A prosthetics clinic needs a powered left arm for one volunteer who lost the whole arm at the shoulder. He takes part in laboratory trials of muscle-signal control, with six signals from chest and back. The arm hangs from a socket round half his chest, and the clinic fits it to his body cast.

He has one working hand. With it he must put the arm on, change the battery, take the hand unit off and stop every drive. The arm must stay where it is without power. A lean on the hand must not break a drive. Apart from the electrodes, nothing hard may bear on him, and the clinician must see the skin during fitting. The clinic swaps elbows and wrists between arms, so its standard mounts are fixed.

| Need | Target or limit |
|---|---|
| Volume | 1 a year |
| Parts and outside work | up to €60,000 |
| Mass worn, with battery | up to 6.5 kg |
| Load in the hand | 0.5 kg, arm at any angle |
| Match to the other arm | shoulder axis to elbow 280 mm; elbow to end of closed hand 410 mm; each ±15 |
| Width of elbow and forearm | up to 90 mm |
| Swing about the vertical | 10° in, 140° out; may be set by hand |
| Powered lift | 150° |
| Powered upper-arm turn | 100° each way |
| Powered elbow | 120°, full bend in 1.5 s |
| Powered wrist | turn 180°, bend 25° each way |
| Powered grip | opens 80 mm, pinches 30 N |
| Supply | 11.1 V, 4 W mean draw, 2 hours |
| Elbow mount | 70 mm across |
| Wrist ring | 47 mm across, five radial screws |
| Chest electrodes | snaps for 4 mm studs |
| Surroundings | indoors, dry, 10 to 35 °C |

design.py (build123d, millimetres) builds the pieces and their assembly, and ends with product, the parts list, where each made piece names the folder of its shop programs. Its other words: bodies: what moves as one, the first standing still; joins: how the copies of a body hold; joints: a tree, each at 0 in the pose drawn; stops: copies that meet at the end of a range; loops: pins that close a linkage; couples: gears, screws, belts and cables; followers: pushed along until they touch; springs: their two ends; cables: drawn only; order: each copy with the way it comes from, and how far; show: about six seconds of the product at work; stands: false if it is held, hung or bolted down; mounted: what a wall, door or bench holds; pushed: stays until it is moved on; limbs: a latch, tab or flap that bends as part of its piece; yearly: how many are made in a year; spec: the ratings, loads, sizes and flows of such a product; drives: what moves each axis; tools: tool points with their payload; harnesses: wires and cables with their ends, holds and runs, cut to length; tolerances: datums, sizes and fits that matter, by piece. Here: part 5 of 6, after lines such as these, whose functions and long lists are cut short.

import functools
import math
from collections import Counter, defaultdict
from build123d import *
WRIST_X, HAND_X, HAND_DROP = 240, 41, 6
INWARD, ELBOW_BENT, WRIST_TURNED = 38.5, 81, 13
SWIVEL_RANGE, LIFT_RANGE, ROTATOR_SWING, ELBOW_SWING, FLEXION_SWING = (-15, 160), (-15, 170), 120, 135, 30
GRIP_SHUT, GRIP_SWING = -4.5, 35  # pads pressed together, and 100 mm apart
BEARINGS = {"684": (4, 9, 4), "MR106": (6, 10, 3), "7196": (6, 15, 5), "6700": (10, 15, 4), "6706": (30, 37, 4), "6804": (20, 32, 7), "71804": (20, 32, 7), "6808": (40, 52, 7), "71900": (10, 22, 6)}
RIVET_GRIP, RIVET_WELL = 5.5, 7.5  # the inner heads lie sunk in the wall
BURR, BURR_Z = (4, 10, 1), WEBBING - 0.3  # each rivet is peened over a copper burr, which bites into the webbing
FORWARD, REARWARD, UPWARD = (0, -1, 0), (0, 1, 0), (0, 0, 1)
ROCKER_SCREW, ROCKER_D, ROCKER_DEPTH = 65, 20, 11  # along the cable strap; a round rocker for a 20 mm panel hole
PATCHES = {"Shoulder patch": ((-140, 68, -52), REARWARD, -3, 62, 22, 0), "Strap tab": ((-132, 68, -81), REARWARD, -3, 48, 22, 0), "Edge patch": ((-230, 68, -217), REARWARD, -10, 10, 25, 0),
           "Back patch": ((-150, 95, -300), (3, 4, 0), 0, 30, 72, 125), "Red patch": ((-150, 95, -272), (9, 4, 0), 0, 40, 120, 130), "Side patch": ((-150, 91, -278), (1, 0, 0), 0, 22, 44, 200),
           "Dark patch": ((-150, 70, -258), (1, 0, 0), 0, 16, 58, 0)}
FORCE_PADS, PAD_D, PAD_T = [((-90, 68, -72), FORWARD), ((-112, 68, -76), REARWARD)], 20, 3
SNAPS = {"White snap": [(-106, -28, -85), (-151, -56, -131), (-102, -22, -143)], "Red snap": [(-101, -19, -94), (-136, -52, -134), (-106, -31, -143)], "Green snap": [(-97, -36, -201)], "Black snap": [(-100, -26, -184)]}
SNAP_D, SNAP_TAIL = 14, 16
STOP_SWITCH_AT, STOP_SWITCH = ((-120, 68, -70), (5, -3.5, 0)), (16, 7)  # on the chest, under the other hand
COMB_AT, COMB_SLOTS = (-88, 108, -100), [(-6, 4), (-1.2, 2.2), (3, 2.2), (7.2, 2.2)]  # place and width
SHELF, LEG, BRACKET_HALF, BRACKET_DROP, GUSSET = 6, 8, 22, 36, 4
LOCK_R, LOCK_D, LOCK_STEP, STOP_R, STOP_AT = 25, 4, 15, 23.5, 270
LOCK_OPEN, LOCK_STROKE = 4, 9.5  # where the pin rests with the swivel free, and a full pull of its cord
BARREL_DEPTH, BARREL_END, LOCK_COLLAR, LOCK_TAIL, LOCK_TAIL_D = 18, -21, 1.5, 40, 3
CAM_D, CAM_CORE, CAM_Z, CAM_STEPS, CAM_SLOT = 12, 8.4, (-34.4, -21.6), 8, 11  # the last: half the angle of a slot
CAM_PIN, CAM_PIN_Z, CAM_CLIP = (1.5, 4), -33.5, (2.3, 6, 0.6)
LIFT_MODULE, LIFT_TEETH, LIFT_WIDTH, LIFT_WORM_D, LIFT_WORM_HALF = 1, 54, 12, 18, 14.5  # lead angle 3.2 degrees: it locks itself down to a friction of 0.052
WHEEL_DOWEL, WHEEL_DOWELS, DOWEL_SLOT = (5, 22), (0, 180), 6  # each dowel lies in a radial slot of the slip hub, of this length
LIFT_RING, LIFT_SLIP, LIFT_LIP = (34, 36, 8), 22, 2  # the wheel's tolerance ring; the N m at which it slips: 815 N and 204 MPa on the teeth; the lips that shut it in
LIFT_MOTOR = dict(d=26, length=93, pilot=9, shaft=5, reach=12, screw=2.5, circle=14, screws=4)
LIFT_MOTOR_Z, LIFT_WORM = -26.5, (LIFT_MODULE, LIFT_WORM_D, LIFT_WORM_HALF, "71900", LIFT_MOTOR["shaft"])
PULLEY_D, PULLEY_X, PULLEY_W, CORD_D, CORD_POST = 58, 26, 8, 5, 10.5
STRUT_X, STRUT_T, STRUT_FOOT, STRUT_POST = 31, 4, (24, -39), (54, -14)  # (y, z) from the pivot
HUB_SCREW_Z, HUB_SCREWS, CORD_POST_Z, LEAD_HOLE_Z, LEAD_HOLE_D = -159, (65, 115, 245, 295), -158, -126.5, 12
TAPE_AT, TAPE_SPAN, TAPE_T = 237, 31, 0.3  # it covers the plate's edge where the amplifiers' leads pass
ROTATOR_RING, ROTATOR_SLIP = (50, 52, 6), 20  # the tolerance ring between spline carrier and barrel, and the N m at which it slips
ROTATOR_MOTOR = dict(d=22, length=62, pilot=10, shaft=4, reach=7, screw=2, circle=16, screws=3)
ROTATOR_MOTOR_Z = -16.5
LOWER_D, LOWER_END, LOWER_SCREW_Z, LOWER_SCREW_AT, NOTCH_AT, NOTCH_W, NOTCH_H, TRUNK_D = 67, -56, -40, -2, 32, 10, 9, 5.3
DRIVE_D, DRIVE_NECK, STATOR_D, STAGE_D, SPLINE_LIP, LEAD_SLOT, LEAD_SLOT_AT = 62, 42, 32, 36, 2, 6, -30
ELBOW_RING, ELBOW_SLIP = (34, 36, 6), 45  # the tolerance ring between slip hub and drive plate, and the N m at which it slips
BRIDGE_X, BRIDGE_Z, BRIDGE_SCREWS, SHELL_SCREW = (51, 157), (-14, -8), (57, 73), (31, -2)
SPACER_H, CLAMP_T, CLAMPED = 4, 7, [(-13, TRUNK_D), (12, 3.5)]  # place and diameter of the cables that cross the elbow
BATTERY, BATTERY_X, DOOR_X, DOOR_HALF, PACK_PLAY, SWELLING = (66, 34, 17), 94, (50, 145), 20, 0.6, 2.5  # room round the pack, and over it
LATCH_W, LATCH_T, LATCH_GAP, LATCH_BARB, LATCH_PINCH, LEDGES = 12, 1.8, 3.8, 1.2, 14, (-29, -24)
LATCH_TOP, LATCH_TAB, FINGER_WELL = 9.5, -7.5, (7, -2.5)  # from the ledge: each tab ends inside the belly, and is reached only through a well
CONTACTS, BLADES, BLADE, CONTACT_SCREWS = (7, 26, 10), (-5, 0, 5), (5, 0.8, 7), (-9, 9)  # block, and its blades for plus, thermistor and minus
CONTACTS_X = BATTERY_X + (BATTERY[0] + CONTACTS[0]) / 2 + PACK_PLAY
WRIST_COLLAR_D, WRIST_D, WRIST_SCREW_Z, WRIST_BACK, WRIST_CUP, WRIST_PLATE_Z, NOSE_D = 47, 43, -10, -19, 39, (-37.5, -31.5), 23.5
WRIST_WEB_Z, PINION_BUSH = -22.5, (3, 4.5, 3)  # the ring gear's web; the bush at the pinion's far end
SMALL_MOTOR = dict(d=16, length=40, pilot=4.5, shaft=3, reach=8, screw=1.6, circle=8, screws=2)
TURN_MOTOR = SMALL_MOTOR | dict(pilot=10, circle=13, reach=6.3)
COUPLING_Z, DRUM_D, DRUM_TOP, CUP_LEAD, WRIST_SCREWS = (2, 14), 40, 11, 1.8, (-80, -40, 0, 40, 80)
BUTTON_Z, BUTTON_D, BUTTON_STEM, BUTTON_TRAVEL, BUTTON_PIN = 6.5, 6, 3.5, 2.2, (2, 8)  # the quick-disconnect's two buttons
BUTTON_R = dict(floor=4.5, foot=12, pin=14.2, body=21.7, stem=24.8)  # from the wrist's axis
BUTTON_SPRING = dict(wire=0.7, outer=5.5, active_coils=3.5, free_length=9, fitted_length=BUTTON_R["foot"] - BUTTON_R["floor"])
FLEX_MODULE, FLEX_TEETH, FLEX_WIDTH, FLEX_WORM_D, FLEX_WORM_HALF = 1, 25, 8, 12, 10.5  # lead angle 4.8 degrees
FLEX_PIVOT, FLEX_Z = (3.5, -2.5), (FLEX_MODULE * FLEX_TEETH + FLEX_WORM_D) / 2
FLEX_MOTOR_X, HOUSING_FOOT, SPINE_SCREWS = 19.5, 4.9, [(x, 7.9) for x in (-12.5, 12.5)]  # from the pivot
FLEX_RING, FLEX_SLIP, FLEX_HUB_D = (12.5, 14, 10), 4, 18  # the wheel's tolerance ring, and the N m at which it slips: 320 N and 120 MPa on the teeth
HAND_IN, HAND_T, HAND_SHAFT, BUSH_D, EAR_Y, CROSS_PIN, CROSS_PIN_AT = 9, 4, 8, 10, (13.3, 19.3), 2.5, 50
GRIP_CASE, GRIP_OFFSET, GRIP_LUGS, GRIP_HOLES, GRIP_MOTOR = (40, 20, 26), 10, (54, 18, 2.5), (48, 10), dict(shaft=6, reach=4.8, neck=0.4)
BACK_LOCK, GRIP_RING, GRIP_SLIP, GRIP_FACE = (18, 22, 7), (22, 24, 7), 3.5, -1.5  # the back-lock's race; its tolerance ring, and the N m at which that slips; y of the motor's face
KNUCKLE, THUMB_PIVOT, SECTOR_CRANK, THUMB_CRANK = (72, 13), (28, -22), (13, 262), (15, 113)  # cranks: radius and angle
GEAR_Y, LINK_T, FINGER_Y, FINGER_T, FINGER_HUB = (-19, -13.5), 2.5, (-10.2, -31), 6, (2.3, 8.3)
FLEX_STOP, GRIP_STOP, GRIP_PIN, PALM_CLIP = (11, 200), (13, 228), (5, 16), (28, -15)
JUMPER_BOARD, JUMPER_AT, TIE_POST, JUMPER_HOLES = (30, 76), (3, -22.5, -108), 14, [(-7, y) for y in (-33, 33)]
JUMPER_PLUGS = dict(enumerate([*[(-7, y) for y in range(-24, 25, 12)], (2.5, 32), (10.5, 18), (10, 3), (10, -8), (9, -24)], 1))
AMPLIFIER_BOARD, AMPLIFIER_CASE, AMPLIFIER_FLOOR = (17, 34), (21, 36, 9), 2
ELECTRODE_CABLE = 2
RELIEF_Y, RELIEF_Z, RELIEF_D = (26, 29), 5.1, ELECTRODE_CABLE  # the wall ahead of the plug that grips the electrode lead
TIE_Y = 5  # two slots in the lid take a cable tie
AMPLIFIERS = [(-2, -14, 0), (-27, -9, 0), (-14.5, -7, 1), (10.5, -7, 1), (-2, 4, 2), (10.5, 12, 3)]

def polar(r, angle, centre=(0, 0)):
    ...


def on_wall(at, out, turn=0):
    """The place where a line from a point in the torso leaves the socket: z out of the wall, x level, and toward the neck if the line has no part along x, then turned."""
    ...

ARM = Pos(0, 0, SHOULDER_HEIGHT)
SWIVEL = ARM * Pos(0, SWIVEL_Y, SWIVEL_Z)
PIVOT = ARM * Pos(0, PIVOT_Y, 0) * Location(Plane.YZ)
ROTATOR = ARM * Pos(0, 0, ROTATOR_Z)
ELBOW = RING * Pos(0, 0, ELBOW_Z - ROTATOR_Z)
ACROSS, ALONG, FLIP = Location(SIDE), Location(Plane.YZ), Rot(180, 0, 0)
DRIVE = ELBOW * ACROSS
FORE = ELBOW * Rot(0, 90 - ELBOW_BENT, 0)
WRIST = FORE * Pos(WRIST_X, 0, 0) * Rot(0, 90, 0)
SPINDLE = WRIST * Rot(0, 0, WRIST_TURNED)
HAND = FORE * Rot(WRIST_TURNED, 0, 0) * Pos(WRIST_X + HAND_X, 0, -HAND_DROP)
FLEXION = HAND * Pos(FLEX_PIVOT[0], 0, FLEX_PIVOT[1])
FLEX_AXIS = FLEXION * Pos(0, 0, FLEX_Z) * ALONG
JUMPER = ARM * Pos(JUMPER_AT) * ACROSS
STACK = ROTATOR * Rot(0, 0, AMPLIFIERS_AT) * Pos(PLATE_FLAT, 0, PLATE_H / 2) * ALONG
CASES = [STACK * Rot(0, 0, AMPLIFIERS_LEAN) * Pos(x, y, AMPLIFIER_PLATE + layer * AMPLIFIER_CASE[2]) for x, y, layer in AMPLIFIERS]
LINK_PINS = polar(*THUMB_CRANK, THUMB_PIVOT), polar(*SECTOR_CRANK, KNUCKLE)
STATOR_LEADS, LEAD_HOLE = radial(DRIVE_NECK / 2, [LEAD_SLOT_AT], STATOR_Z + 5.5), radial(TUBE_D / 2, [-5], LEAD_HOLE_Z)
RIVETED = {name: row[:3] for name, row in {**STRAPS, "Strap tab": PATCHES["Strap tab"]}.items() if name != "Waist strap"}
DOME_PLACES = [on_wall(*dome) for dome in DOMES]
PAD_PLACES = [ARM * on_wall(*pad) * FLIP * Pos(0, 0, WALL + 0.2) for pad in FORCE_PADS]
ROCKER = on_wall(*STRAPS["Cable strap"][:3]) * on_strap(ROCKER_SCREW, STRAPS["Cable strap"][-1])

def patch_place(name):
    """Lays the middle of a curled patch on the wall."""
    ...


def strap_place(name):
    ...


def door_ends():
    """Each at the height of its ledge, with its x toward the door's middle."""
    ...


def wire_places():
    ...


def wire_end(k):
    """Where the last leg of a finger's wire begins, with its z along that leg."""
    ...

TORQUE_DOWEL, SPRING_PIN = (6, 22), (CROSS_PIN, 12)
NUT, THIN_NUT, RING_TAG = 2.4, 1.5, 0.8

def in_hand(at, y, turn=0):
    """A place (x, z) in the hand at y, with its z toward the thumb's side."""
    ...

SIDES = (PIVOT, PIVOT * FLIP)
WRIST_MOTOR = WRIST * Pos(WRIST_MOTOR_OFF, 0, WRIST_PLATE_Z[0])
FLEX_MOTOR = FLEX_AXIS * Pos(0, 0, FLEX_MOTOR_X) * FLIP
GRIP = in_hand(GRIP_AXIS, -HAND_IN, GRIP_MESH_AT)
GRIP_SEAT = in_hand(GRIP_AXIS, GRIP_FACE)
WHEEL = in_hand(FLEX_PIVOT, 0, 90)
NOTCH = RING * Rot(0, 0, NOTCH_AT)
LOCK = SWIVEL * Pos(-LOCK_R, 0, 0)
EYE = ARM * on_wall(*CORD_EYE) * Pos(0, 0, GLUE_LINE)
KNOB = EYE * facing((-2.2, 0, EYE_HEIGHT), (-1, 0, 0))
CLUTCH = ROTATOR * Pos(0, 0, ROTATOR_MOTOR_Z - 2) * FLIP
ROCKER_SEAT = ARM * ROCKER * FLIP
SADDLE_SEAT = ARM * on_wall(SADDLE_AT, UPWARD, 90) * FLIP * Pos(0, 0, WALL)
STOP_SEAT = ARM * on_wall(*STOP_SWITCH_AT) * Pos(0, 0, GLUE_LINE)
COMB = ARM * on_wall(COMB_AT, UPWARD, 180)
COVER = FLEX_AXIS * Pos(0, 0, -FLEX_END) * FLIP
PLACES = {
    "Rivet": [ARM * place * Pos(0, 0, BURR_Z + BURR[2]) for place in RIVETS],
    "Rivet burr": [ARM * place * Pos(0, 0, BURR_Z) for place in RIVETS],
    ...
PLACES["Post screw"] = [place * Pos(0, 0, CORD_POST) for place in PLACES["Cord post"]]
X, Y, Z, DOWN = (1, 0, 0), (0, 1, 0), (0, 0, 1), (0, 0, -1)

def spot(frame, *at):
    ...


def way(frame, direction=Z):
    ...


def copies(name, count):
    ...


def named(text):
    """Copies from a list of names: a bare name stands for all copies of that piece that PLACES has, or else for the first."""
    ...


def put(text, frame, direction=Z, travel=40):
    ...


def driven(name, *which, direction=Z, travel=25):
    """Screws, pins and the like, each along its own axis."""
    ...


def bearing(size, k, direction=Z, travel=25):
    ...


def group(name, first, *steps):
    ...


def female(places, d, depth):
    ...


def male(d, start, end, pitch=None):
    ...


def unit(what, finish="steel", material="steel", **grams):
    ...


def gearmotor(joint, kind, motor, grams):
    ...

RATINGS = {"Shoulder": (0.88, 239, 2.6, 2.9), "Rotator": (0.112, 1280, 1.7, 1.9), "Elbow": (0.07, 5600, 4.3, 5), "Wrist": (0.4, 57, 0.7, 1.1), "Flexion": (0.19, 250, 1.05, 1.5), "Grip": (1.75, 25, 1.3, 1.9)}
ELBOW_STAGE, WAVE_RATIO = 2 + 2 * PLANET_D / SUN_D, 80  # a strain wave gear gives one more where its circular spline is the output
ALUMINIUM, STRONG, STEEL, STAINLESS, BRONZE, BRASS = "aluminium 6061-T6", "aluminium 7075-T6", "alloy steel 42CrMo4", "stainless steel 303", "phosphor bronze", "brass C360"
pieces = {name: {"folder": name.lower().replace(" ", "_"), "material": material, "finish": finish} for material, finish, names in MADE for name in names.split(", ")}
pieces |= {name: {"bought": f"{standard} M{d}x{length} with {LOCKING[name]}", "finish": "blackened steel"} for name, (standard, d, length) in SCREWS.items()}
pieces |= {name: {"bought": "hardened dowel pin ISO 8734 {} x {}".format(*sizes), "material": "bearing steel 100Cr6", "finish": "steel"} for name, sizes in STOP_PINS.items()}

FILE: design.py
pieces |= {"Wheel dowel": {"bought": "ISO2338 {}x{}".format(*WHEEL_DOWEL)}, "Button pin": {"bought": "ISO2338 {}x{}".format(*BUTTON_PIN)}, "Terminal nut": {"bought": "ISO4035 M3"},
           "Wrist pinion bush": {"bought": "plain bearing ISO 3547 {} x {} x {}, steel lined with PTFE".format(*PINION_BUSH), "material": "steel", "finish": "steel"},
           "Torque dowel": {"bought": "hardened pull dowel ISO 8735 {} x {}".format(*TORQUE_DOWEL), "material": "bearing steel 100Cr6", "finish": "steel"},
           "Cross pin": {"bought": "spring pin ISO 8752 {} x {}".format(*SPRING_PIN), "material": "spring steel", "finish": "blackened steel"},  # drawn solid and as fitted
           "Knuckle shim": {"bought": "shim ring DIN 988 8 x 14 x 1", "material": "steel", "finish": "steel"},
           "Tube sleeve": {"bought": "rubber sleeve grommet 12 x 10 x 5", "material": "rubber EPDM", "finish": "black rubber", "grams": 0.2},
           "Cam pin": {"bought": "spring pin ISO 8752 {} x {}".format(*CAM_PIN), "material": "spring steel", "finish": "blackened steel"}, "Cam clip": {"bought": f"DIN6799 {CAM_CLIP[0]}"},
           "Pull knob": {"bought": "cord pull knob 12 x 14", "material": "PA6", "finish": "black plastic", "grams": 1},
           "Pivot bush": {"bought": "flanged plain bearing ISO 3547 8 x 10 x 5.5, steel lined with PTFE", "material": "steel", "finish": "steel"},
           "Shoulder worm wheel": {"bought": f"throated worm wheel, module {LIFT_MODULE}, {LIFT_TEETH} teeth, right hand, of drawn CuSn8 with a yield of 260 MPa or more, bored to order", "material": BRONZE, "finish": "black oxide"},
           "Flexion worm wheel": {"bought": f"throated worm wheel with hub, module {FLEX_MODULE}, {FLEX_TEETH} teeth, right hand", "material": BRONZE, "finish": "bronze"},
           "Coaxial plug": {"bought": "coaxial plug 3.5 mm, 4 poles, 2 A, moulded on", "material": "brass", "finish": "black plastic", "grams": 3}}
KINDS = {"6700": "thin-section", "6706": "thin-section", "6808": "four-point contact", "71804": "25 degree angular-contact", "7196": "25 degree angular-contact", "71900": "25 degree angular-contact",
         "MR106": "miniature"}  # the swivel's pair stands back to back, each worm's face to face
pieces |= {f"{ring} ring {size}": {"bought": "{} ball bearing {} {}x{}x{}".format(KINDS[size], size, *sizes), "material": "steel", "finish": "steel"} if size in KINDS else {"bought": f"BEARING {size}"}
           for size, sizes in BEARINGS.items() for ring in ("Inner", "Outer")}
pieces |= {name: {"bought": "moulded electrode snap for a 4 mm stud", "material": "PVC", "finish": f"{colour} plastic", "grams": 2} for name, colour in zip(SNAPS, ("white", "#e0263c", "#109868", "black"))}

pieces |= {"Rivet": {"bought": f"RIVET 4x{RIVET_GRIP}", "finish": "copper"}, "Dome nut": {"bought": "ISO4032 M3"}, "Insert": {"bought": "INSERT M4x8"}, "Jumper screw": {"bought": "TAPPING 2.2x6.5"},
           "Rivet burr": {"bought": "copper rivet washer {} x {} x {}".format(*BURR), "material": "copper", "finish": "copper"},
           "Board spacer": {"bought": "nylon spacer 5 x 2.7 x 4", "material": "PA6", "finish": "white plastic", "grams": 0.1},
           "Lead sleeve": {"bought": "rubber sleeve grommet 6 x 4.6 x 4.5", "material": "rubber EPDM", "finish": "black rubber", "grams": 0.1},
           "Thumb screw": {"bought": "shoulder screw 6 x 6, M4", "material": "steel", "finish": "steel", "threads": male(4, 0, -4)},
           "Link screw": {"bought": "shoulder screw 4 x 3, M3", "material": "steel", "finish": "steel", "threads": male(3, 0, -4)},
           "Force pad": {"bought": "force-sensing resistor 20 mm on a foam pad, 5 V", "material": "foam", "finish": "#d8d8d8 plastic", "grams": 2},
           "Battery": {"bought": "lithium-ion battery pack 11.1 V 1.1 Ah, 20 A, with protection, thermistor and blade sockets", "material": "PVC", "finish": "#28508c plastic", "grams": 95},
           "Battery contacts": {"bought": "blade connector, 3 poles, 15 A, with leads", "material": "PA6", "finish": "black plastic", "grams": 4, "threads": female([Pos(0, y, 0) for y in CONTACT_SCREWS], 2.5, 6)},
           **unit("welded strap loop 25 mm with roller", "stainless steel", "stainless steel 304", Strap_loop=3), **unit("welded strap loop 25 mm with roller", "white plastic", "PA6", Loop_roller=0.6),
           **unit("round rocker switch 20 mm, momentary both ways, 30 V 0.1 A", "black plastic", "PA6", Rocker_switch=6, Rocker_paddle=1),
           **unit("latching stop button, normally closed, sealed to IP67, 30 V 0.1 A, with leads", "black plastic", "PA6", Stop_switch=4, Stop_button=1),
           "Edge tape": {"bought": "adhesive cloth tape 19 mm", "material": "fabric", "finish": "#e4dcc4 fabric", "flexible": True},
           **gearmotor("Shoulder", "12 V 28 W with planetary gearbox 24:1", LIFT_MOTOR, 270),
           **gearmotor("Rotator", "12 V 17 W with planetary gearbox 4.4:1", ROTATOR_MOTOR, 130),
           **gearmotor("Wrist", "7.2 V 4 W with planetary gearbox 157:1", TURN_MOTOR, 45),
           **gearmotor("Flexion", "7.2 V 6 W with planetary gearbox 44:1", SMALL_MOTOR, 42),
           **unit("brushed DC gear motor in a low-profile servo case {} x {} x {}, 7.2 V 7 W with steel spur gearbox 240:1, {} N m {} rpm, suppressed".format(*GRIP_CASE, *RATINGS["Grip"]), Grip_gearmotor=60, Grip_motor_shaft=3),
           **unit("two-way reverse-locking roller clutch 22 mm for 5 N m", Grip_clutch_race=7, Grip_clutch_core=11),
           **unit("torque-limiting tolerance ring {} x {} x {}, slips at {} N m".format(*GRIP_RING, GRIP_SLIP), material="spring steel", Grip_tolerance_ring=1),  # lets the other hand force the fingers open without power
           **unit("torque-limiting tolerance ring {} x {} x {}, slips at {} N m".format(*FLEX_RING, FLEX_SLIP), material="spring steel", Flexion_tolerance_ring=1),  # all five are drawn as fitted, without their waves
           **unit("torque-limiting tolerance ring {} x {} x {}, slips at {} N m".format(*LIFT_RING, LIFT_SLIP), material="spring steel", Lift_tolerance_ring=3),
           # these two guard the strain wave gears: their waves grip the dry aluminium bore, and their bands slip on the greased steel seat
           **unit("torque-limiting tolerance ring {} x {} x {}, slips at {} N m".format(*ROTATOR_RING, ROTATOR_SLIP), material="spring steel", Rotator_tolerance_ring=3),
           **unit("torque-limiting tolerance ring {} x {} x {}, slips at {} N m".format(*ELBOW_RING, ELBOW_SLIP), material="spring steel", Elbow_tolerance_ring=3),
           **unit(f"strain wave gear size 14, {WAVE_RATIO}:1, short-cup component set with Oldham hub", Rotator_wave_generator=24, Rotator_flexspline=8, Rotator_circular_spline=30),
           **unit("two-way reverse-locking roller clutch 22 mm, brake 0.5 N m", Rotator_clutch_race=8, Rotator_clutch_core=12),
           **unit(f"strain wave gear size 17, {WAVE_RATIO}:1, short-cup component set with Oldham hub", Elbow_wave_generator=40, Elbow_flexspline=12, Circular_spline=49),
           **unit("frameless brushless motor 32 x 13.5, 12 V 40 W {} N m {} rpm, with Hall sensors".format(*RATINGS["Elbow"]), "copper", Elbow_stator=52, Elbow_rotor=16),
           **unit(f"planetary gearbox stage {ELBOW_STAGE}:1, 36 mm", Sun_gear=3, Planet_carrier=17, Planetary_ring=17),
           **unit("two-way reverse-locking roller clutch, brake 1.1 N m", Clutch_race=25, Clutch_core=21),
           **unit("one-piece cosmetic glove for an adult's left electric hand, stock size", "#e0b088 rubber", "silicone", Glove=30, Glove_cuff=18, Glove_fingers=33, Glove_thumb=12),
           **unit("slip ring with coaxial socket, 4 ways, 2 A", "black plastic", "PA6", Slip_ring_body=3, Slip_ring_rotor=1)}
pieces["Rocker switch"]["threads"] = female([FLIP], 3, 6)
pieces["Radial screw"] |= {"material": "steel", "threads": male(4, 0, -4)}
pieces["Lock barrel"]["threads"] = male(8, -0.2, 1.3 - SHELF, 0.5)
pieces["Angle bracket"]["threads"] = [{**thread, "pitch": 0.5} for thread in female([Pos(-LOCK_R, 0, 0)], 8, SHELF)]

CHANNELS = len(AMPLIFIERS)
bodies = {
    "socket": named("Socket"),
    "lock pin": named("Lock pin, Cam clip"),
    "lock cam": named("Lock cam"),
    "shoulder": named("Lock hub, Outer ring 71804-1, Outer ring 71804-2, Swivel stop pin, Shoulder yoke, Yoke screw, Shoulder worm wheel, Lift slip hub, Lift tolerance ring, Wheel dowel-1, Wheel dowel-2, Pivot pin, "
                      "Cord pulley-1, Cord pulley-2, Pulley strut-1, Pulley strut-2, Strut screw, Cord post-1, Cord post-2, Post screw-1, Post screw-2"),
    "upper arm": named("Forked adapter, Adapter cap, Cap screw, Pivot bush-1, Pivot bush-2, Outer ring 71900-1, Outer ring 71900-2, Shoulder gearmotor, Lift motor screw, Arm collar, Clamp screw, Upper arm tube, Tube screw, "
                       "Keeper screw, Tube sleeve, Cord post-3, Cord post-4, Post screw-3, Post screw-4, Cord guard, Board saddle, Jumper board, Jumper screw, Amplifier plate, Amplifier screw, Mounting plate, Edge tape, Plate screw, "
                       "Rotator spindle, Inner ring 6808, Motor sleeve, Sleeve screw, Spindle screw, Spline screw, Rotator gearmotor, Rotator clutch race, Rotator flexspline") + copies("Amplifier case", CHANNELS) + copies("Amplifier board", CHANNELS),
    "shoulder worm": named("Shoulder worm, Shoulder motor shaft, Inner ring 71900-1, Inner ring 71900-2"),
    "rotator wave": named("Rotator wave generator, Rotator clutch core, Rotator motor shaft"),
    "elbow case": named("Upper end piece, Outer ring 6808, Stop pin-1, Short stop pin-1, Ring screw, Rotator barrel, Rotator housing, Rotator circular spline, Circular spline screw, Lower end piece, Radial screw, Neck screw, Trunk grommet, "
                        "Spline carrier, Rotator tolerance ring, Turntable, Turntable screw, Friction washer-1, Friction washer-2, Elbow case, Insert, "
                        "Torque dowel, Case screw, Drive sleeve, Lead sleeve, Motor cap, Elbow stator, Outer ring 684-1, Outer ring 684-2, Planetary ring, Clutch race, Circular spline, Output cap, Drive screw, Outer ring 6706, Inner ring 6700"),
    "elbow rotor": named("Elbow rotor, Rotor shaft, Sun gear, Inner ring 684-1, Inner ring 684-2"),
    "elbow wave": named("Planet carrier, Clutch core, Elbow wave generator"),
    "forearm": named("Elbow flexspline, Output hub, Hub screw, Inner ring 6706, Outer ring 6700, Drive plate, Idle plate, Output screw, Forearm bridge, Bridge screw, Cable clamp, Cable clamp screw, Board spacer, Board screw, Main board, Wrist board, Forearm shell, Shell screw, "
                     "Keel screw, Battery contacts, Contact screw, Wrist collar, Wrist housing, Wrist screw, Outer ring 6804-1, Outer ring 6804-2, Wrist motor plate, Motor plate screw, Wrist gearmotor, Wrist motor screw, Slip ring body, "
                     "Outer ring MR106, Wrist pinion bush, Slip hub, Elbow tolerance ring"),
    "battery": named("Battery door, Battery"),
    "wrist pinion": named("Wrist pinion, Inner ring MR106, Wrist motor shaft"),
    "spindle": named("Wrist spindle, Inner ring 6804-1, Inner ring 6804-2, Wrist ring gear, Gear screw, Wrist spacer, Slip ring rotor, Button spring, Button pin"),
    **{f"button {k}": [f"Release button-{k}"] for k in (1, 2)},
    "wrist": named("Wrist yoke, Coaxial plug, Stop pin-2, Flexion shaft, Flexion hub, Flexion tolerance ring, Flexion worm wheel, Cross pin-1, Cross pin-2, Glove cuff"),
    "hand": named("Worm housing, Worm cover, Outer ring 7196-1, Outer ring 7196-2, Flexion gearmotor, Thumb side plate, Outer side plate, Hand screw, Grip gearmotor, Grip motor screw, Thumb screw, Inner hand, Inner hand screw, "
                  "Grip tolerance ring, Grip clutch race, Grip stop pin, Palm clip, Palm shell, Pinion bush-1, Pinion bush-2, Pinion bracket, Pinion bracket screw, Glove") + copies("Hand bush", 4) + named("Small screw"),
    "flexion worm": named("Flexion worm, Flexion motor shaft, Inner ring 7196-1, Inner ring 7196-2"),
    "grip pinion": named("Grip pinion, Grip clutch core, Grip motor shaft"),
    "fingers": named("Knuckle shaft, Knuckle shim, Finger sector, Finger-1, Finger-2, Cross pin-3, Cross pin-4, Cross pin-5, Cross pin-6, Link screw-2, Index pad, Middle pad, "
                     "Knuckle block, Finger wire-1, Finger wire-2, Ring finger tip, Little finger tip, Glove fingers"),
    "thumb": named("Thumb, Thumb pad, Link screw-1, Glove thumb"),
    "link": named("Thumb link"),
}


def hinge(name, on, moves, frame, swing=None, axis=Z, **more):
    return {"name": name, "type": "hinge", "on": on, "moves": moves, "at": spot(frame), "axis": way(frame, axis), **({"range": list(swing)} if swing else {}), **more}


def slide(name, on, moves, frame, travel, axis=Z, **more):
    return hinge(name, on, moves, frame, (0, travel), axis, **more) | {"type": "slide"}


joints = [
    # one pull of the cord frees the swivel, and the next locks it
    slide("lock", "socket", "lock pin", LOCK, LOCK_STROKE, DOWN),
    hinge("lock cam", "lock pin", "lock cam", LOCK * Pos(0, 0, sum(CAM_Z) / 2), axis=DOWN),
    hinge("swivel", "socket", "shoulder", SWIVEL, SWIVEL_RANGE, after={"lock": LOCK_OPEN, "humeral rotation": INWARD}, holds_by=["Lock pin-1", "Lock hub-1"]),
    hinge("shoulder lift", "shoulder", "upper arm", PIVOT, LIFT_RANGE, DOWN),
    hinge("shoulder worm", "upper arm", "shoulder worm", ARM),
    hinge("humeral rotation", "upper arm", "elbow case", ROTATOR, (INWARD - ROTATOR_SWING, INWARD + ROTATOR_SWING)),
    hinge("rotator wave", "upper arm", "rotator wave", ROTATOR * Pos(0, 0, ROTATOR_MOTOR_Z)),
    hinge("elbow", "elbow case", "forearm", DRIVE, (-ELBOW_BENT, ELBOW_SWING - ELBOW_BENT)),
    hinge("elbow wave", "elbow case", "elbow wave", DRIVE),
    hinge("elbow rotor", "elbow case", "elbow rotor", DRIVE),
    slide("battery out", "forearm", "battery", FORE * Pos(BATTERY_X, 0, LEDGES[0]), 30, DOWN, after={"latch 1": LATCH_PINCH, "latch 2": LATCH_PINCH}, comes_out=True, holds_by=["latch 1", "Forearm shell-1"]),
    hinge("wrist rotation", "forearm", "spindle", WRIST),
    *[slide(f"button {k}", "spindle", f"button {k}", place * Pos(0, 0, BUTTON_R["body"]), BUTTON_TRAVEL, DOWN) for k, place in enumerate(PLACES["Release button"], 1)],
    slide("hand off", "spindle", "wrist", SPINDLE * Pos(0, 0, BUTTON_Z), 35, after={"button 1": BUTTON_TRAVEL, "button 2": BUTTON_TRAVEL}, comes_out=True, holds_by=["Release button-1", "Wrist yoke-1"]),
    hinge("wrist pinion", "forearm", "wrist pinion", WRIST_MOTOR),
    hinge("wrist flexion", "wrist", "hand", WHEEL, (-FLEXION_SWING, FLEXION_SWING)),
    hinge("flexion worm", "hand", "flexion worm", FLEX_AXIS),
    hinge("grip", "hand", "fingers", in_hand(KNUCKLE, 0), (GRIP_SHUT, GRIP_SWING)),
    hinge("grip pinion", "hand", "grip pinion", GRIP),
    hinge("thumb", "hand", "thumb", in_hand(THUMB_PIVOT, sum(GEAR_Y) / 2)),
    hinge("link", "fingers", "link", in_hand(LINK_PINS[1], GEAR_Y[0] - 1.5)),
]


def couple(follows, drive, ratio, *between, **more):
    return {"follows": follows, "drive": drive, "ratio": ratio, "between": list(between), **more}


def ends(joint, *between):
    return [{"joint": joint, "at": end, "between": list(between)} for end in next(j["range"] for j in joints if j["name"] == joint)]


def drive(joint, motor, ratio, efficiency, by=None, **more):
    torque, rpm, amps, limit = RATINGS[motor]
    rated = torque * ratio * efficiency
    return {"joint": joint, "by": named(by or f"{motor} gearmotor, {motor} motor shaft"), "rated": round(rated, 1), "peak": round(rated * limit / amps, 1), "speed": round(6 * rpm / ratio), **more}


def latch(k, end):
    corners = spot(end, -2, -LATCH_W / 2 - 0.3, LATCH_TAB - 1), spot(end, LATCH_T + LATCH_GAP / 2, LATCH_W / 2 + 0.3, LATCH_TOP - 3)
    return {"name": f"latch {k}", "of": "Battery door-1", "box": [list(map(f, *corners)) for f in (min, max)], "at": spot(FORE * end, LATCH_T / 2, 0, LATCH_TOP - 3), "axis": way(FORE * end, FORWARD), "range": [0, LATCH_PINCH]}


pressed = [("Swivel stop pin-1", "Lock hub-1"), ("Stop pin-1", "Upper end piece-1"), ("Stop pin-2", "Wrist yoke-1"), ("Short stop pin-1", "Output cap-1"), ("Grip stop pin-1", "Thumb side plate-1"), ("Torque dowel-1", "Drive sleeve-1"),
           ("Cross pin-1", "Wrist yoke-1"), ("Cross pin-2", "Flexion hub-1"), ("Cross pin-3", "Finger sector-1"), ("Cross pin-4", "Finger-1"), ("Cross pin-5", "Finger-2"), ("Cross pin-6", "Knuckle shaft-1"),
           ("Pinion bush-1", "Thumb side plate-1"), ("Pinion bush-2", "Pinion bracket-1"), ("Glove cuff-1", "Wrist yoke-1"),
           *[("Lift tolerance ring-1", name) for name in named("Lift slip hub, Shoulder worm wheel")],
           *[("Flexion tolerance ring-1", name) for name in named("Flexion hub, Flexion worm wheel")], *[("Grip tolerance ring-1", name) for name in named("Thumb side plate, Grip clutch race")],
           *[("Rotator tolerance ring-1", name) for name in named("Spline carrier, Rotator barrel")], *[("Elbow tolerance ring-1", name) for name in named("Slip hub, Drive plate")],
           *[(name, "Shoulder yoke-1") for name in copies("Wheel dowel", 2)], *[(name, "Forked adapter-1") for name in copies("Pivot bush", 2)], ("Cam pin-1", "Lock housing-1"),
           ("Wrist pinion bush-1", "Wrist motor plate-1"), *[(name, "Wrist spindle-1") for name in named("Button pin")],
           *[(name, "Elbow case-1") for name in named("Insert")],  # melted in
           *zip(copies("Outer ring 71804", 2) + copies("Outer ring 6804", 2), ["Lock hub-1"] * 2 + ["Wrist housing-1"] * 2), *zip(copies("Hand bush", 4), ["Thumb side plate-1"] * 2 + ["Outer side plate-1"] * 2)]
# Metal seats take retaining compound, and the tube's two ends epoxy. The amplifiers' cases are on foam tape and the waist strap on hook-and-loop, and both peel off again
bonded = [("Planetary ring-1", "Drive sleeve-1"), ("Clutch race-1", "Drive sleeve-1"), ("Sun gear-1", "Rotor shaft-1"), ("Outer ring MR106-1", "Wrist motor plate-1"),
          ("Elbow wave generator-1", "Clutch core-1"), ("Rotator wave generator-1", "Rotator clutch core-1"), ("Rotator clutch race-1", "Motor sleeve-1"), ("Outer ring 6808-1", "Rotator barrel-1"),
          ("Upper arm tube-1", "Arm collar-1"), ("Upper arm tube-1", "Mounting plate-1"), ("Lock housing-1", "Lock barrel-1"), ("Plate pad-1", "Backing plate-1"), ("Battery-1", "Battery door-1"),
          ("Outer ring 6700-1", "Idle plate-1"), ("Inner ring 6700-1", "Motor cap-1"), ("Outer ring 6706-1", "Output cap-1"), ("Inner ring 6706-1", "Output hub-1"),
          ("Outer ring 71900-2", "Forked adapter-1"), ("Coaxial plug-1", "Wrist yoke-1"), ("Palm clip-1", "Thumb side plate-1"), ("Tube sleeve-1", "Upper arm tube-1"),
          ("Slip ring rotor-1", "Wrist spindle-1"), ("Lead sleeve-1", "Drive sleeve-1"),
          ("Elbow stator-1", "Drive sleeve-1"), ("Elbow rotor-1", "Rotor shaft-1"), ("Wrist collar-1", "Forearm shell-1"), ("Slip ring body-1", "Wrist motor plate-1"), ("Cord guard-1", "Upper arm tube-1"),
          ("Trunk grommet-1", "Lower end piece-1"), ("Edge tape-1", "Mounting plate-1"), ("Board saddle-1", "Upper arm tube-1"), ("Amplifier case-1", "Amplifier plate-1"), ("Amplifier case-2", "Amplifier plate-1"),
          *[(f"Amplifier case-{a}", f"Amplifier case-{b}") for a, b in ((3, 2), (4, 1), (5, 4), (6, 5))], *zip(copies("Amplifier board", CHANNELS), copies("Amplifier case", CHANNELS)),
          ("Middle pad-1", "Finger-1"), ("Index pad-1", "Finger-2"), ("Thumb pad-1", "Thumb-1"), ("Ring finger tip-1", "Finger wire-1"), ("Little finger tip-1", "Finger wire-2"),
          *[(name, "Knuckle block-1") for name in copies("Finger wire", 2)], *[(name, "Socket-1") for name in named(", ".join(PATCHES) + ", Waist strap, Waist liner, Cable comb, Cord eye, Stop switch, Rocker switch, Saddle pad, Force pad-1, Force pad-2")]]

# the motors' leads are fed through the tube's side hole as the tube is offered up, and the cable clamp is shut while the bridge is held off its plates
# the collar screw is opened again for the earth lead, and the snaps come moulded onto their leads
# barrel, drive plate and the lift's wheel are pressed over their tolerance rings on the bench, slipped both ways, and tried with a torque wrench; the output screws, 12.9, take 2.2 N m on degreased faces
order = [
    [{"put": ["Socket-1"]}],
    *[put(name, patch_place(name), Z, 10) for name in PATCHES], put("Waist liner", ARM, FORWARD, 10),
    *[put(name, strap_place(name), Z, 10) for name in ("Waist strap", "Tail strap", "Chest strap", "Cable strap")], put("Shoulder strap", ARM, (-1, 0, 0.6), 60),
    group("loop", "Strap loop, Loop roller", [{"put": ["Front tab-1"], "in_place": "threaded"}]), put("@loop", strap_place("Front tab"), Z, 10), driven("Rivet burr", travel=10), driven("Rivet", direction=DOWN),
    put("Saddle pad", SADDLE_SEAT, Z, 15), driven("Dome electrode", direction=DOWN), driven("Dome nut"), *[put(f"Force pad-{k}", place, Z, 10) for k, place in enumerate(PAD_PLACES, 1)],
    put("Rocker switch, Rocker paddle", ROCKER_SEAT, Z, 15), driven("Rocker screw"), put("Cable comb", COMB), put("Stop switch, Stop button", STOP_SEAT, Z, 10),
    group("hub", "Lock hub", bearing("71804", 1, DOWN), put("Swivel spacer", ARM), bearing("71804", 2), put("Swivel stop pin", ARM, DOWN)),
    group("lift wheel", "Lift slip hub", put("Lift tolerance ring", PIVOT, DOWN), put("Shoulder worm wheel", PIVOT, DOWN)),
    group("yoke", "Shoulder yoke", put("@lift wheel", ARM, Z, 60), put("Wheel dowel-1, Wheel dowel-2", ARM, X)),
    group("lock housing", "Lock housing", put("Cam pin", ARM, X)),
    group("swivel", "Swivel base", put("@hub", ARM), put("Swivel retainer", ARM), driven("Retainer screw"), put("@yoke", ARM), driven("Yoke screw"), put("Angle bracket", ARM, DOWN), driven("Base screw"),
          put("Lock pin", ARM, DOWN, 50), put("Lock spring", ARM, DOWN), put("Lock barrel", ARM, DOWN, 45), put("Lock cam", ARM, DOWN), put("Cam clip", ARM, Y), put("@lock housing", ARM, DOWN)),
    group("lift drive", "Forked adapter", [{"put": [f"Pivot bush-{k}"], "path": [[x, 0, 0], [0, 40, 0]]} for k, x in ((1, -8), (2, 8))],
          put("Shoulder gearmotor, Shoulder motor shaft", ARM, DOWN), driven("Lift motor screw", travel=55), bearing("71900", 1, Z, 45), put("Shoulder worm", ARM, Z, 45),
          bearing("71900", 2), put("Adapter cap", ARM), driven("Cap screw"), put("Arm collar", ARM, DOWN, 90), driven("Keeper screw"), driven("Clamp screw")),
    *[group(f"strut {k}", f"Pulley strut-{k}", driven("Cord post", k), driven("Post screw", k)) for k in (1, 2)],
    [{"group": "shoulder", "steps": [{"put": ["@swivel"]}, *put("@lift drive", ARM, FORWARD, 60), *put("Pivot pin", ARM, X, 65),
                                     *[step for k, side in enumerate(SIDES, 1) for step in put(f"Cord pulley-{k}", side) + put(f"@strut {k}", side)], *driven("Strut screw")]}],
    put("@shoulder", ARM, X), put("Backing plate", ARM, (-1, 0, 0), 20), driven("Bracket bolt"), put("Plate pad", ARM, (-1, 0, 0), 20), put("Cord eye", EYE, Z, 10), put("Pull knob", KNOB, Z, 10),
    group("rotator motor", "Motor sleeve", put("Rotator gearmotor, Rotator motor shaft", ARM), driven("Sleeve screw"), put("Rotator clutch race, Rotator clutch core", CLUTCH)),
    group("upper end", "Upper end piece", driven("Stop pin", 1)),
    group("carrier", "Spline carrier", put("Rotator tolerance ring", ARM)),
    group("barrel", "Rotator barrel", put("@carrier", ARM, DOWN), put("Rotator circular spline", ARM, DOWN), driven("Circular spline screw")),
    group("rotator", "Rotator spindle", put("Rotator flexspline", ARM, DOWN), driven("Spline screw"), bearing("6808", 1), put("@barrel", ARM, DOWN), put("@upper end", ARM), driven("Ring screw"),
          put("@rotator motor", ARM, Z, 50), driven("Spindle screw"), put("Rotator wave generator", ARM, DOWN), put("Mounting plate", ARM), driven("Plate screw"),
          put("Upper arm tube", ARM), driven("Tube screw", 6, 7, 8, 9), put("Tube sleeve", LEAD_HOLE[0]), driven("Cord post", 3, 4), driven("Post screw", 3, 4)),
    put("@rotator", ARM, DOWN, 75), driven("Tube screw", 1, 2, 3, 4, 5, travel=10),
    group("motor cap", "Motor cap", bearing("684", 2)),
    group("rotor", "Rotor shaft", put("Elbow rotor", DRIVE)),
    group("output", "Output cap", driven("Short stop pin"), bearing("6706", 1), put("Output hub", DRIVE, DOWN), put("Elbow flexspline", DRIVE, DOWN), driven("Hub screw")),
    group("elbow drive", "Drive sleeve", bearing("684", 1, DOWN), put("Elbow stator", DRIVE, DOWN), put("Lead sleeve", DRIVE * STATOR_LEADS[0]),
          put("@rotor", DRIVE, DOWN), put("@motor cap", DRIVE, DOWN), put("Sun gear, Planet carrier, Planetary ring", DRIVE),
          put("Clutch race, Clutch core", DRIVE), put("Circular spline", DRIVE), put("Elbow wave generator", DRIVE), put("@output", DRIVE), driven("Drive screw")),
    group("drive plate", "Slip hub", put("Elbow tolerance ring", DRIVE, DOWN), put("Drive plate", DRIVE, DOWN)),
    group("idle plate", "Idle plate", bearing("6700", 1, DOWN)),
    group("bridge", "Forearm bridge", put("Cable clamp", FORE, (-1, 0, 0)), driven("Cable clamp screw"), put("Battery contacts", FORE, DOWN), driven("Contact screw")),
    group("elbow", "Elbow case", driven("Insert"), put("@elbow drive", DRIVE, Z, 70), driven("Case screw"), put("Torque dowel", ARM), put("Friction washer-2", ARM), put("Turntable", ARM), put("Friction washer-1", ARM),
          put("Lower end piece", ARM), driven("Neck screw"), put("Trunk grommet", NOTCH, X), driven("Turntable screw"),
          put("@drive plate", DRIVE), driven("Output screw"), put("@idle plate", DRIVE, DOWN), put("@bridge", FORE, DOWN),
          driven("Bridge screw"), driven("Board spacer"), put("Main board, Wrist board", FORE), driven("Board screw")),
    put("Rotator housing", ARM, DOWN), put("@elbow", ARM, DOWN, 15), driven("Radial screw", travel=10),
    put("Cord guard", ARM, Y, 15), put("Board saddle", JUMPER), put("Jumper board", JUMPER), driven("Jumper screw"), put("Edge tape", ROTATOR * Rot(0, 0, TAPE_AT), X, 10), put("Amplifier plate", STACK, Z, 10), driven("Amplifier screw"),
    put(", ".join(copy for name, at in SNAPS.items() for copy in copies(name, len(at))), ARM, FORWARD),
    *[group(f"amplifier {k}", f"Amplifier case-{k}", put(f"Amplifier board-{k}", place, FORWARD)) + put(f"@amplifier {k}", place, Z, 10) for k, place in enumerate(CASES, 1)], driven("Terminal nut"),
    group("shell", "Forearm shell", put("Wrist collar", WRIST)), put("@shell", WRIST, Z, 200), driven("Shell screw", travel=12), driven("Keel screw", travel=35),
    group("wrist motor", "Wrist motor plate", put("Wrist pinion bush", WRIST), put("Wrist pinion", WRIST, DOWN), bearing("MR106", 1, DOWN), put("Wrist gearmotor, Wrist motor shaft", WRIST, DOWN), driven("Wrist motor screw"),
          put("Slip ring body, Slip ring rotor", WRIST)),
    group("spindle", "Wrist spindle", driven("Button spring"), driven("Release button"), driven("Button pin")),
    group("wrist rotator", "Wrist housing", bearing("6804", 1, DOWN), put("Wrist spacer", WRIST), bearing("6804", 2), put("@spindle", WRIST), put("Wrist ring gear", WRIST, DOWN), driven("Gear screw"),
          put("@wrist motor", WRIST, DOWN), driven("Motor plate screw")),
    put("@wrist rotator", WRIST, Z, 80), driven("Wrist screw"),
    group("pinion bracket", "Pinion bracket", put("Pinion bush-2", GRIP)),
    group("thumb side", "Thumb side plate", put("Hand bush-1, Hand bush-2, Pinion bush-1", GRIP), driven("Grip stop pin"), put("Grip tolerance ring", GRIP, DOWN), put("Grip clutch race, Grip clutch core", GRIP, DOWN),
          put("Grip pinion", GRIP), put("Palm clip", GRIP, DOWN)),
    group("outer side", "Outer side plate", put("Hand bush-3, Hand bush-4", GRIP), put("Grip gearmotor, Grip motor shaft", GRIP), driven("Grip motor screw")),
    group("wheel", "Flexion hub", put("Flexion tolerance ring", WHEEL, DOWN), put("Flexion worm wheel", WHEEL, DOWN)),
    group("passive fingers", "Knuckle block", *[put(f"Finger wire-{k}", HAND * place, X, 15) for k, place in enumerate(wire_places(), 1)],
          *[put(f"{name} finger tip", HAND * wire_end(k)) for k, name in enumerate(("Little", "Ring"))]),
    *[group(name, bone, put(f"{name.title()} pad", HAND, side)) for name, bone, side in (("middle", "Finger-1", (-1, 0, -0.8)), ("index", "Finger-2", (-1, 0, -0.8)), ("thumb", "Thumb", Z))],
    group("coupling", "Wrist yoke", put("Coaxial plug", WRIST)),
    group("hand", "Worm housing", put("Flexion gearmotor, Flexion motor shaft", HAND, X), driven("Small screw", 1, 2, travel=40), bearing("7196", 1, DOWN, 35), put("Flexion worm", FLEX_MOTOR),
          bearing("7196", 2, DOWN), put("Worm cover", COVER), driven("Small screw", 3, 4, 5, 6), put("@thumb side", GRIP, Z, 50), put("@outer side", GRIP, DOWN), driven("Hand screw"),
          put("@wheel", HAND, DOWN), put("@coupling", COVER), put("Flexion shaft", GRIP, Z, 45), driven("Cross pin", 1, 2), driven("Stop pin", 2), put("Knuckle shim", HAND, X), put("@middle", HAND, X),
          put("Knuckle shaft", GRIP, Z, 45), put("Finger sector", GRIP), put("@pinion bracket", GRIP), driven("Pinion bracket screw"),
          put("@thumb", GRIP), put("Thumb screw", GRIP), put("Thumb link", GRIP), driven("Link screw"), put("@index", GRIP),
          put("@passive fingers", HAND, Y), driven("Cross pin", 3, 4, 5, 6), put("Inner hand", HAND, Z, 60), put("Palm shell", HAND, Y, 50), driven("Inner hand screw")),
    [put("@hand", WRIST, Z, 35)[0] | {"aside": {name: way(place, (0, 0, -BUTTON_TRAVEL)) for name, place in zip(named("Release button"), PLACES["Release button"])}}], put("Glove, Glove cuff, Glove fingers, Glove thumb", WRIST, Z, 180),
    group("cassette", "Battery door", put("Battery", FORE)), put("@cassette", FORE, DOWN, 30),
]


def plug(board, ref, **more):
    return {"board": board if "-" in board else f"{board} board-1", "ref": ref, **more}


def lead(on, frame, at=(0, 0, 0), out=Z, by="lead", row=Y, **more):
    return {"on": named(on)[0], "by": by, "at": spot(frame, *at), "out": way(frame, out), "row": way(frame, row), **more}


def hold(frame, at, along, **how):
    return {"at": spot(frame, *at), "along": way(frame, along), **how}


def via(frame, *points):
    return [spot(frame, *p) for p in points]


def wires(a, b, nets, colours, size, amps, first=1):
    """Fine-stranded wires from the pins of one end, counted from first, to those of another, counted from 1."""
    return [[net, f"{a}.{first + k}", f"{b}.{k + 1}", f"AWG{size} silicone {colour}", amps] for k, (net, colour) in enumerate(zip(nets.split(), colours.split()))]


def harness(name, after, ends, holds, runs, wired, **more):
    return {"name": name, "after": after, "ends": ends, "holds": holds, "runs": runs, "wires": wired, **more}


def sleeved(*run):
    return {"via": list(run), "cover": "grey sleeve"}


def over_shoulder(k, to):
    """The slack loop from the top of the socket to the upper arm: it is long enough for swivel and lift."""
    return ["comb", SHOULDER_LOOP, *via(ARM, (-64, 106 + 2 * k, k - 9), (-50 - k, 82, 3 * k - 3), (-62 - 4 * k, 28, 2 * k - 3), (-85 - 5 * k, -34, -34), (-77 - 6 * k, -46, -100)), to]


def in_comb(k):
    y, width = COMB_SLOTS[(k + 1) // 2]
    return hold(COMB, (0, y, 1.7 + width * (1.55 if k and k % 2 == 0 else 0.5)), X, by="Cable comb-1")


def taped(x, y, along, height=2.2):
    return hold(ARM * on_wall((x, y, -100), UPWARD), (0, 0, height), along, by="tape", on="Socket-1")


def clamped(y, d):
    return hold(FORE, (BRIDGE_X[0] - d / 2, y, sum(BRIDGE_Z) / 2), Z, by="Cable clamp-1", after="@bridge")


def electrode_lead(k, contacts, fork, holds, run, tails, colour="grey", **cover):
    """An amplifier's input: a screened cable to snaps that hang before the chest, or to domes in the back wall. The screen is grounded at the amplifier."""
    tips = {f"e{i}": end for i, end in enumerate(contacts)}
    nets = [("IN_P", "1"), ("IN_N", "3"), ("BODY", "2")][:len(tips)]
    cores = [[net, pin, pin, colour, 0.001] for net, pin in nets] + [["GND", "4", "4", "screen", 0.001]]
    return harness(f"Electrode lead {k}", f"@amplifier {k}", {"amp": plug(f"Amplifier board-{k}", "J1", keyed="numbered flag"), "fork": fork | {"by": "strip"}, **tips},
                   {"comb": in_comb(k), "relief": hold(CASES[k - 1], (0, sum(RELIEF_Y) / 2, RELIEF_Z), FORWARD, by=f"Amplifier case-{k}"), **holds},
                   [over_shoulder(k, "relief"), ["relief", 9, "amp"], ["comb", *run, "fork"], *[{"via": ["fork", tail, end], **cover} for end, tail in zip(tips, tails)]],
                   [[net, f"fork.{pin}", f"{end}.1", f"AWG32 silicone {colour}", 0.001] for end, (net, pin) in zip(tips, nets)],
                   cables=[{"kind": f"{len(nets)}x0.03 screened twisted flex cable, grey", "finish": "grey plastic", "d": ELECTRODE_CABLE, "from": "amp", "to": "fork", "cores": cores}])


def snap_lead(k, snaps, length, *tails, aside=(0, 0)):
    places = [SNAPS[name[:-2]][int(name[-1]) - 1] for name in named(snaps)]
    x, y = (sum(p[i] for p in places) / 2 + aside[i] for i in (0, 1))
    contacts = [lead(name, ARM * Pos(at), (0, 0, SNAP_TAIL), by="mould", drawn=name) for name, at in zip(named(snaps), places)]
    holds = {"strap": taped(-111 + 3 * k, 84, Y, 1.6)}
    top = max(p[2] for p in places) + SNAP_TAIL + 22
    return electrode_lead(k, contacts, hold(ARM, (x, y, top), DOWN), holds, [46 - 2 * k, "strap", length, *via(ARM, (-111 + 3 * k, 40, -18), ((x - 104) / 2, 0, -26), (x, y, top + 14))], tails, cover="white tape")


def dome_lead(k, first, colour, length, *tails):
    places = [ARM * place for place in DOME_PLACES[first:first + 3]]
    contacts = [lead(f"Dome electrode-{first + i}", place, (0, 0, 0.15 + NUT), Y, "ring M3", Z) for i, place in enumerate(places, 1)]
    x, y, z = spot(places[1], 0, 0, 12)
    return electrode_lead(k, contacts, hold(Pos(x, y, z), (0, 0, 42), DOWN), {}, [length, *via(ARM, (-112, 124, -14), (min(x, -95), y - 8, -38))], tails, colour)


def amplifier_lead(k, length):
    x, y = JUMPER_PLUGS[k]
    return harness(f"Amplifier lead {k}", f"@amplifier {k}", {"amp": plug(f"Amplifier board-{k}", "J2", keyed="red wire"), "jumper": plug("Jumper", f"J{k}", keyed="numbered flag")}, {},
                   [["amp", length, *via(CASES[k - 1], (0, -30, 8)), *via(CASES[-1], (20, -30 + 2 * k, 0)), *via(ARM, (-17 - 2 * k, -40, -165 + 2 * k)), *via(JUMPER, (x - 10, y - 6, 18)), "jumper"]],
                   wires("amp", "jumper", f"+5V EMG>EMG{k} GND", "red grey grey", 28, 0.01))


def motor_lead(name, after, socket, motor, net, colours, size, amps, *run):
    return harness(f"{name} motor lead", after, {"board": socket, "motor": motor}, {}, [["motor", *run, "board"]], wires("board", "motor", f"{net}_A {net}_B", colours, size, amps))


TUBE_HOLE = spot(ARM * LEAD_HOLE[0])
SHOULDER_LOOP = 345
SIGNALS = "LOOP +5V UP DOWN PAD1 PAD2 " + " ".join(f"EMG{k + 1}" for k in range(CHANNELS)) + " GND RUN"
harnesses = [
    snap_lead(1, "White snap-2, Red snap-2", 190, 25, 28), snap_lead(2, "White snap-3, Red snap-3", 180, 24, 24), snap_lead(3, "Green snap-1, Black snap-1", 228, 45, 27, aside=(5, -4)),
    snap_lead(4, "White snap-1, Red snap-1", 125, 24, 33), dome_lead(5, 0, "red", 235, 70, 50, 75), dome_lead(6, 3, "grey", 110, 32, 50, 32),
    *[amplifier_lead(k, length) for k, length in enumerate((115, 135, 155, 140, 165, 155), 1)],

    harness("Controls", f"@amplifier {CHANNELS}", {"jumper": plug("Jumper", "J7"), "rocker": lead("Rocker switch", ARM * ROCKER, (0, -ROCKER_D / 2, -1.5), FORWARD, row=X),
                                                   "front": lead("Force pad-1", PAD_PLACES[0], (0, 0, PAD_T)), "back": lead("Force pad-2", PAD_PLACES[1], (0, 0, PAD_T)),
                                                   "stop": lead("Stop switch", STOP_SEAT, (0, STOP_SWITCH[0] / 2, 2), Y, row=X)},
            {"fork": taped(-140, 60, Y), "rear": taped(-124, 104, X), "comb": in_comb(0),
             "arm": hold(CASES[-1], (0, TIE_Y, AMPLIFIER_CASE[2] + 1.8), Y, tie="Amplifier case-6")},
            [["rocker", 95, *via(ARM, (-85, 55, -12), (-120, 46, -12)), "fork"], ["front", 120, *via(ARM, (-102, 30, -50), (-112, 20, -34)), "fork"], ["stop", 135, *via(ARM, (-66, 32, -24), (-105, 38, -12)), "fork"],
             ["back", 145, *via(ARM, (-98, 142, -56), (-88, 150, -40), (-118, 132, -14)), "rear"], sleeved("fork", 60, *via(ARM, (-141, 86, -7)), "rear", 44, *via(ARM, (-105, 104, -6)), "comb"),
             sleeved(*over_shoulder(0, "arm")), sleeved("arm", 160, *via(ARM, (-36, -48, -180), (-14, -52, -140), (8, -48, -95)), "jumper")],
            wires("jumper", "front", "+5V PAD1", "red grey", 28, 0.01, 2) + wires("jumper", "back", "+5V PAD2", "red grey", 28, 0.01, 4) + wires("jumper", "rocker", "UP DOWN GND", "white green black", 28, 0.01, 6)
            + [["LOOP", "jumper.1", "stop.1", "AWG28 silicone red", 0.01], ["RUN", "jumper.9", "stop.2", "AWG28 silicone grey", 0.01]]),
    motor_lead("Shoulder", "@rotator", plug("Jumper", "J8", after="Jumper screw-1"), lead("Shoulder gearmotor", ARM, (0, 3, LIFT_MOTOR_Z - LIFT_MOTOR["length"]), DOWN), "LIFT", "white grey", 24, RATINGS["Shoulder"][2],
               120, TUBE_HOLE, *via(ARM, (24, -14, -122), (24, -30, -92), (18, -48, -96))),
    motor_lead("Rotator", "Upper arm tube-1", plug("Jumper", "J9", after="Jumper screw-1"), lead("Rotator gearmotor", ROTATOR, (0, -3, ROTATOR_MOTOR_Z + ROTATOR_MOTOR["length"])), "ROT", "orange white", 24, RATINGS["Rotator"][2],
               85, TUBE_HOLE, *via(ARM, (24, -14, -131), (23, -38, -122))),
    harness("Earth lead", "Jumper screw-1", {"jumper": plug("Jumper", "J11"), "collar": lead("Clamp screw", PLACES["Clamp screw"][0], (0, 0, 3), by="screw", row=X)}, {},
            [{"via": ["collar", 112, *via(ARM, (12, -24, -40), (-24, -22, -25), (-33, -20, -40), (-22, -30, -60)), "jumper"], "dressed": True}], wires("jumper", "collar", "GND", "white", 24, 0.01)),
    harness("Trunk", "Neck screw-1", {"jumper": plug("Jumper", "J10", after="Jumper screw-1"), "main": plug("Main", "J1", fitted_in_place=True, after="Board screw-1")},
            {"post": hold(JUMPER, (9, -JUMPER_BOARD[1] / 2 - 4.5, TIE_POST + 3), Y, tie="Board saddle-1", after="Jumper screw-1"), "notch": hold(NOTCH, (31, 0, LOWER_END + NOTCH_H / 2), X, by="Trunk grommet-1", after="Trunk grommet-1"),
             "bridge": clamped(*CLAMPED[0])},
            [["jumper", 22, "post"], {"via": ["post", 140, *via(NOTCH, (52, -26, -18), (48, -14, -50)), "notch"], "cover": "grey spiral"},
             ["notch", 150, *via(NOTCH, (19, 0, -65), (19, 0, -85)), *via(ELBOW, (24, 9, 0)), *via(FORE, (26, 10, -18), (40, -2, -28), (48, -12, -22)), "bridge", 15, "main"]],
            wires("jumper", "main", "LIFT_A LIFT_B ROT_A ROT_B", "orange white orange blue", 24, RATINGS["Shoulder"][2])
            + [[net, f"jumper.{k}", f"main.{k}", "AWG28 silicone " + ("red", "grey", "black")[k % 3], 0.02] for k, net in enumerate(SIGNALS.split(), 5)]),
    harness("Elbow motor lead", "@elbow drive", {"motor": lead("Elbow stator", DRIVE * STATOR_LEADS[0], (0, 0, (STATOR_D - DRIVE_NECK) / 2), pitch=0.5),
                                                  "phases": plug("Main", "J2", after="Board screw-1"), "hall": plug("Main", "J3", fitted_in_place=True, after="Board screw-1")},
            {"fork": clamped(*CLAMPED[1])},
            [["motor", 80, *via(FORE, (36, 18, -23)), "fork"], ["fork", 17, "phases"], ["fork", 17, "hall"]],
            wires("motor", "phases", "PHASE_U PHASE_V PHASE_W", "black red brown", 24, 3.5) + wires("motor", "hall", "+5V GND HALL_U HALL_V HALL_W", "red black yellow green blue", 30, 0.02, 4)),
    harness("Battery lead", "Board screw-1", {"pack": lead("Battery contacts", FORE, (CONTACTS_X + 0.5, CONTACTS[1] / 2, BRIDGE_Z[0] - CONTACTS[2] / 2), (0.4, 1, 0), row=Z, pitch=2), "main": plug("Main", "J4"), "ntc": plug("Main", "J7", keyed="red housing")},
            {"fork": hold(FORE, (139, 25, 2), Z)},
            [["pack", 31, *via(FORE, (137, 23, -15)), "fork"], ["fork", 58, *via(FORE, (142, 19, 20), (135, 18, 27)), "main"], ["fork", 45, *via(FORE, (135, 12, 14), (124, 2, 13)), "ntc"]],
            [["VBAT", "pack.1", "main.2", "AWG16 silicone red", 12], ["GND", "pack.3", "main.1", "AWG16 silicone black", 12], ["NTC", "pack.2", "ntc.1", "AWG28 silicone white", 0.001]]),
    harness("Wrist link", "Board screw-1", {"main": plug("Main", "J5"), "wrist": plug("Wrist", "J1")}, {}, [["main", 25, "wrist"]],
            wires("main", "wrist", "VW GND PAD1 PAD2 GRIP_A GRIP_B", "red black grey grey blue white", 22, RATINGS["Wrist"][3] + RATINGS["Flexion"][3])),
    motor_lead("Wrist", "@wrist rotator", plug("Wrist", "J3"), lead("Wrist gearmotor", WRIST_MOTOR, (3, 3, -SMALL_MOTOR["length"]), DOWN), "TURN", "red black", 26, RATINGS["Wrist"][2],
               70, *via(FORE, (159.5, 10, -15), (169, 14, -4), (160, 12, 9), (144, 14, 13))),
    harness("Slip ring lead", "@wrist rotator", {"ring": lead("Slip ring body", WRIST, (0, 0, WRIST_PLATE_Z[0] - 3), DOWN, pitch=1.2), "wrist": plug("Wrist", "J2")}, {},
            [["ring", 78, *via(FORE, (170, 2, 8), (146, 3, 14)), "wrist"]], wires("ring", "wrist", "GRIP_A GRIP_B FLEX_A FLEX_B", "blue white yellow green", 26, RATINGS["Flexion"][2])),
    harness("Hand", "Stop pin-2", {"plug": lead("Coaxial plug", HAND, (COUPLING_Z[1] - HAND_X + 1.4, 0, HAND_DROP - 4), DOWN, "mould", drawn="Coaxial plug-1", pitch=0.7),
                                   "grip": lead("Grip gearmotor", GRIP_SEAT, (0, -GRIP_CASE[1] / 2, -8), FORWARD, "solder", X),
                                   "flexion": lead("Flexion gearmotor", FLEXION, (FLEX_MOTOR_X + SMALL_MOTOR["length"], 2, FLEX_Z - 6), (1, 0, -1), "solder")},
            {"fork": hold(in_hand(PALM_CLIP, -HAND_IN), (0, 0, -2.6), X, by="Palm clip-1")},
            [["plug", 70, *via(HAND, (-20, -3, -13), (2, -6.5, -17)), "fork"], ["fork", 33, *via(HAND, (36, -1, -21), (46, 3, -24)), "grip"],
             ["fork", 65, *via(HAND, (37, -1, -20), (54, 1.5, -19), (63, 1.5, -14), (65, 1.5, 2)), "flexion"]],
            wires("plug", "grip", "GRIP_A GRIP_B", "blue white", 26, RATINGS["Grip"][2]) + wires("plug", "flexion", "FLEX_A FLEX_B", "yellow green", 26, RATINGS["Flexion"][2], 3)),
]


def through(body, frame, at, direction):
    return [body, spot(frame, *at), way(frame, direction)]


def elastic(x):
    """An elastic cord over the front of a pulley, looped over a post at each end: 150 long when free, 270 with the arm down; the pair gives 3 N m with the arm level."""
    r = (PULLEY_D - 6 + CORD_D) / 2
    return {"d": CORD_D, "finish": "black rubber", "through": [through("shoulder", PIVOT, (STRUT_POST[0] + 3, STRUT_POST[1] + 3.4, x), (-1, 0.9, 0)),
                                                               *[through("shoulder", PIVOT, (*polar(r, a), x), (*polar(1, a + 90), 0)) for a in (48, 90)],
                                                               through("upper arm", PIVOT, (-r, 0, x), (0, -1, 0)), through("upper arm", ARM, (x, 0, CORD_POST_Z + 4.5), DOWN)]}


product = {
    "name": "Powered shoulder-disarticulation arm prosthesis",
    "yearly": 1,  # a research arm, built for one wearer
    "pieces": pieces,
    "bodies": bodies,
    "joins": [[*pair, "press"] for pair in pressed] + [[*pair, "glue"] for pair in bonded] + [[f"Rivet-{k}", f"{name}-1", "stake"] for k, name in enumerate(RIVETED, 1)],
    "joints": joints,
    # no joint has an encoder: a drive that meets a stop, an object or the wearer is cut off by its measured current
    # the controller counts the elbow motor's Hall steps, and holds the elbow to 15 degrees a second within 3 degrees of a stop, and after a change of battery until it has met one
    # the stops of rotator and elbow lie beyond their tolerance rings, so a slip leaves both ranges as they are
    # after a slip the elbow's count is off: the stop button clears it as a change of battery does, and the elbow also slows where it last stalled
    "stops": [*ends("swivel", "Swivel stop pin-1", "Swivel base-1"), *ends("humeral rotation", "Stop pin-1", "Mounting plate-1"), *ends("elbow", "Short stop pin-1", "Drive plate-1"),
              *ends("wrist flexion", "Stop pin-2", "Outer side plate-1"), *ends("grip", "Grip stop pin-1", "Finger sector-1"), *[stop for k in (1, 2) for stop in ends(f"button {k}", f"Release button-{k}", f"Button pin-{k}")],
              *[{"joint": "shoulder lift", "at": end, "between": [copy, "Shoulder yoke-1"]} for end, copy in zip(LIFT_RANGE, ("Arm collar-1", "Forked adapter-1"))],
              {"joint": "lock", "at": 0, "between": ["Lock pin-1", "Swivel base-1"]}, {"joint": "lock", "at": LOCK_STROKE, "between": ["Lock pin-1", "Lock housing-1"]}],
    "springs": [{"copy": "Lock spring-1", "from": ["socket", spot(LOCK, 0, 0, -BARREL_DEPTH)], "to": ["lock pin", spot(LOCK, 0, 0, -LOCK_COLLAR)]},
                *[{"copy": f"Button spring-{k}", "from": ["spindle", spot(place)], "to": [f"button {k}", spot(place, 0, 0, BUTTON_SPRING["fitted_length"])]} for k, place in enumerate(PLACES["Button spring"], 1)]],
    "loops": [{"between": ["link", "thumb"], "at": spot(in_hand(LINK_PINS[0], GEAR_Y[0] - 1.5)), "axis": way(GRIP)}],
    "limbs": [latch(k, end) for k, end in enumerate(door_ends(), 1)],
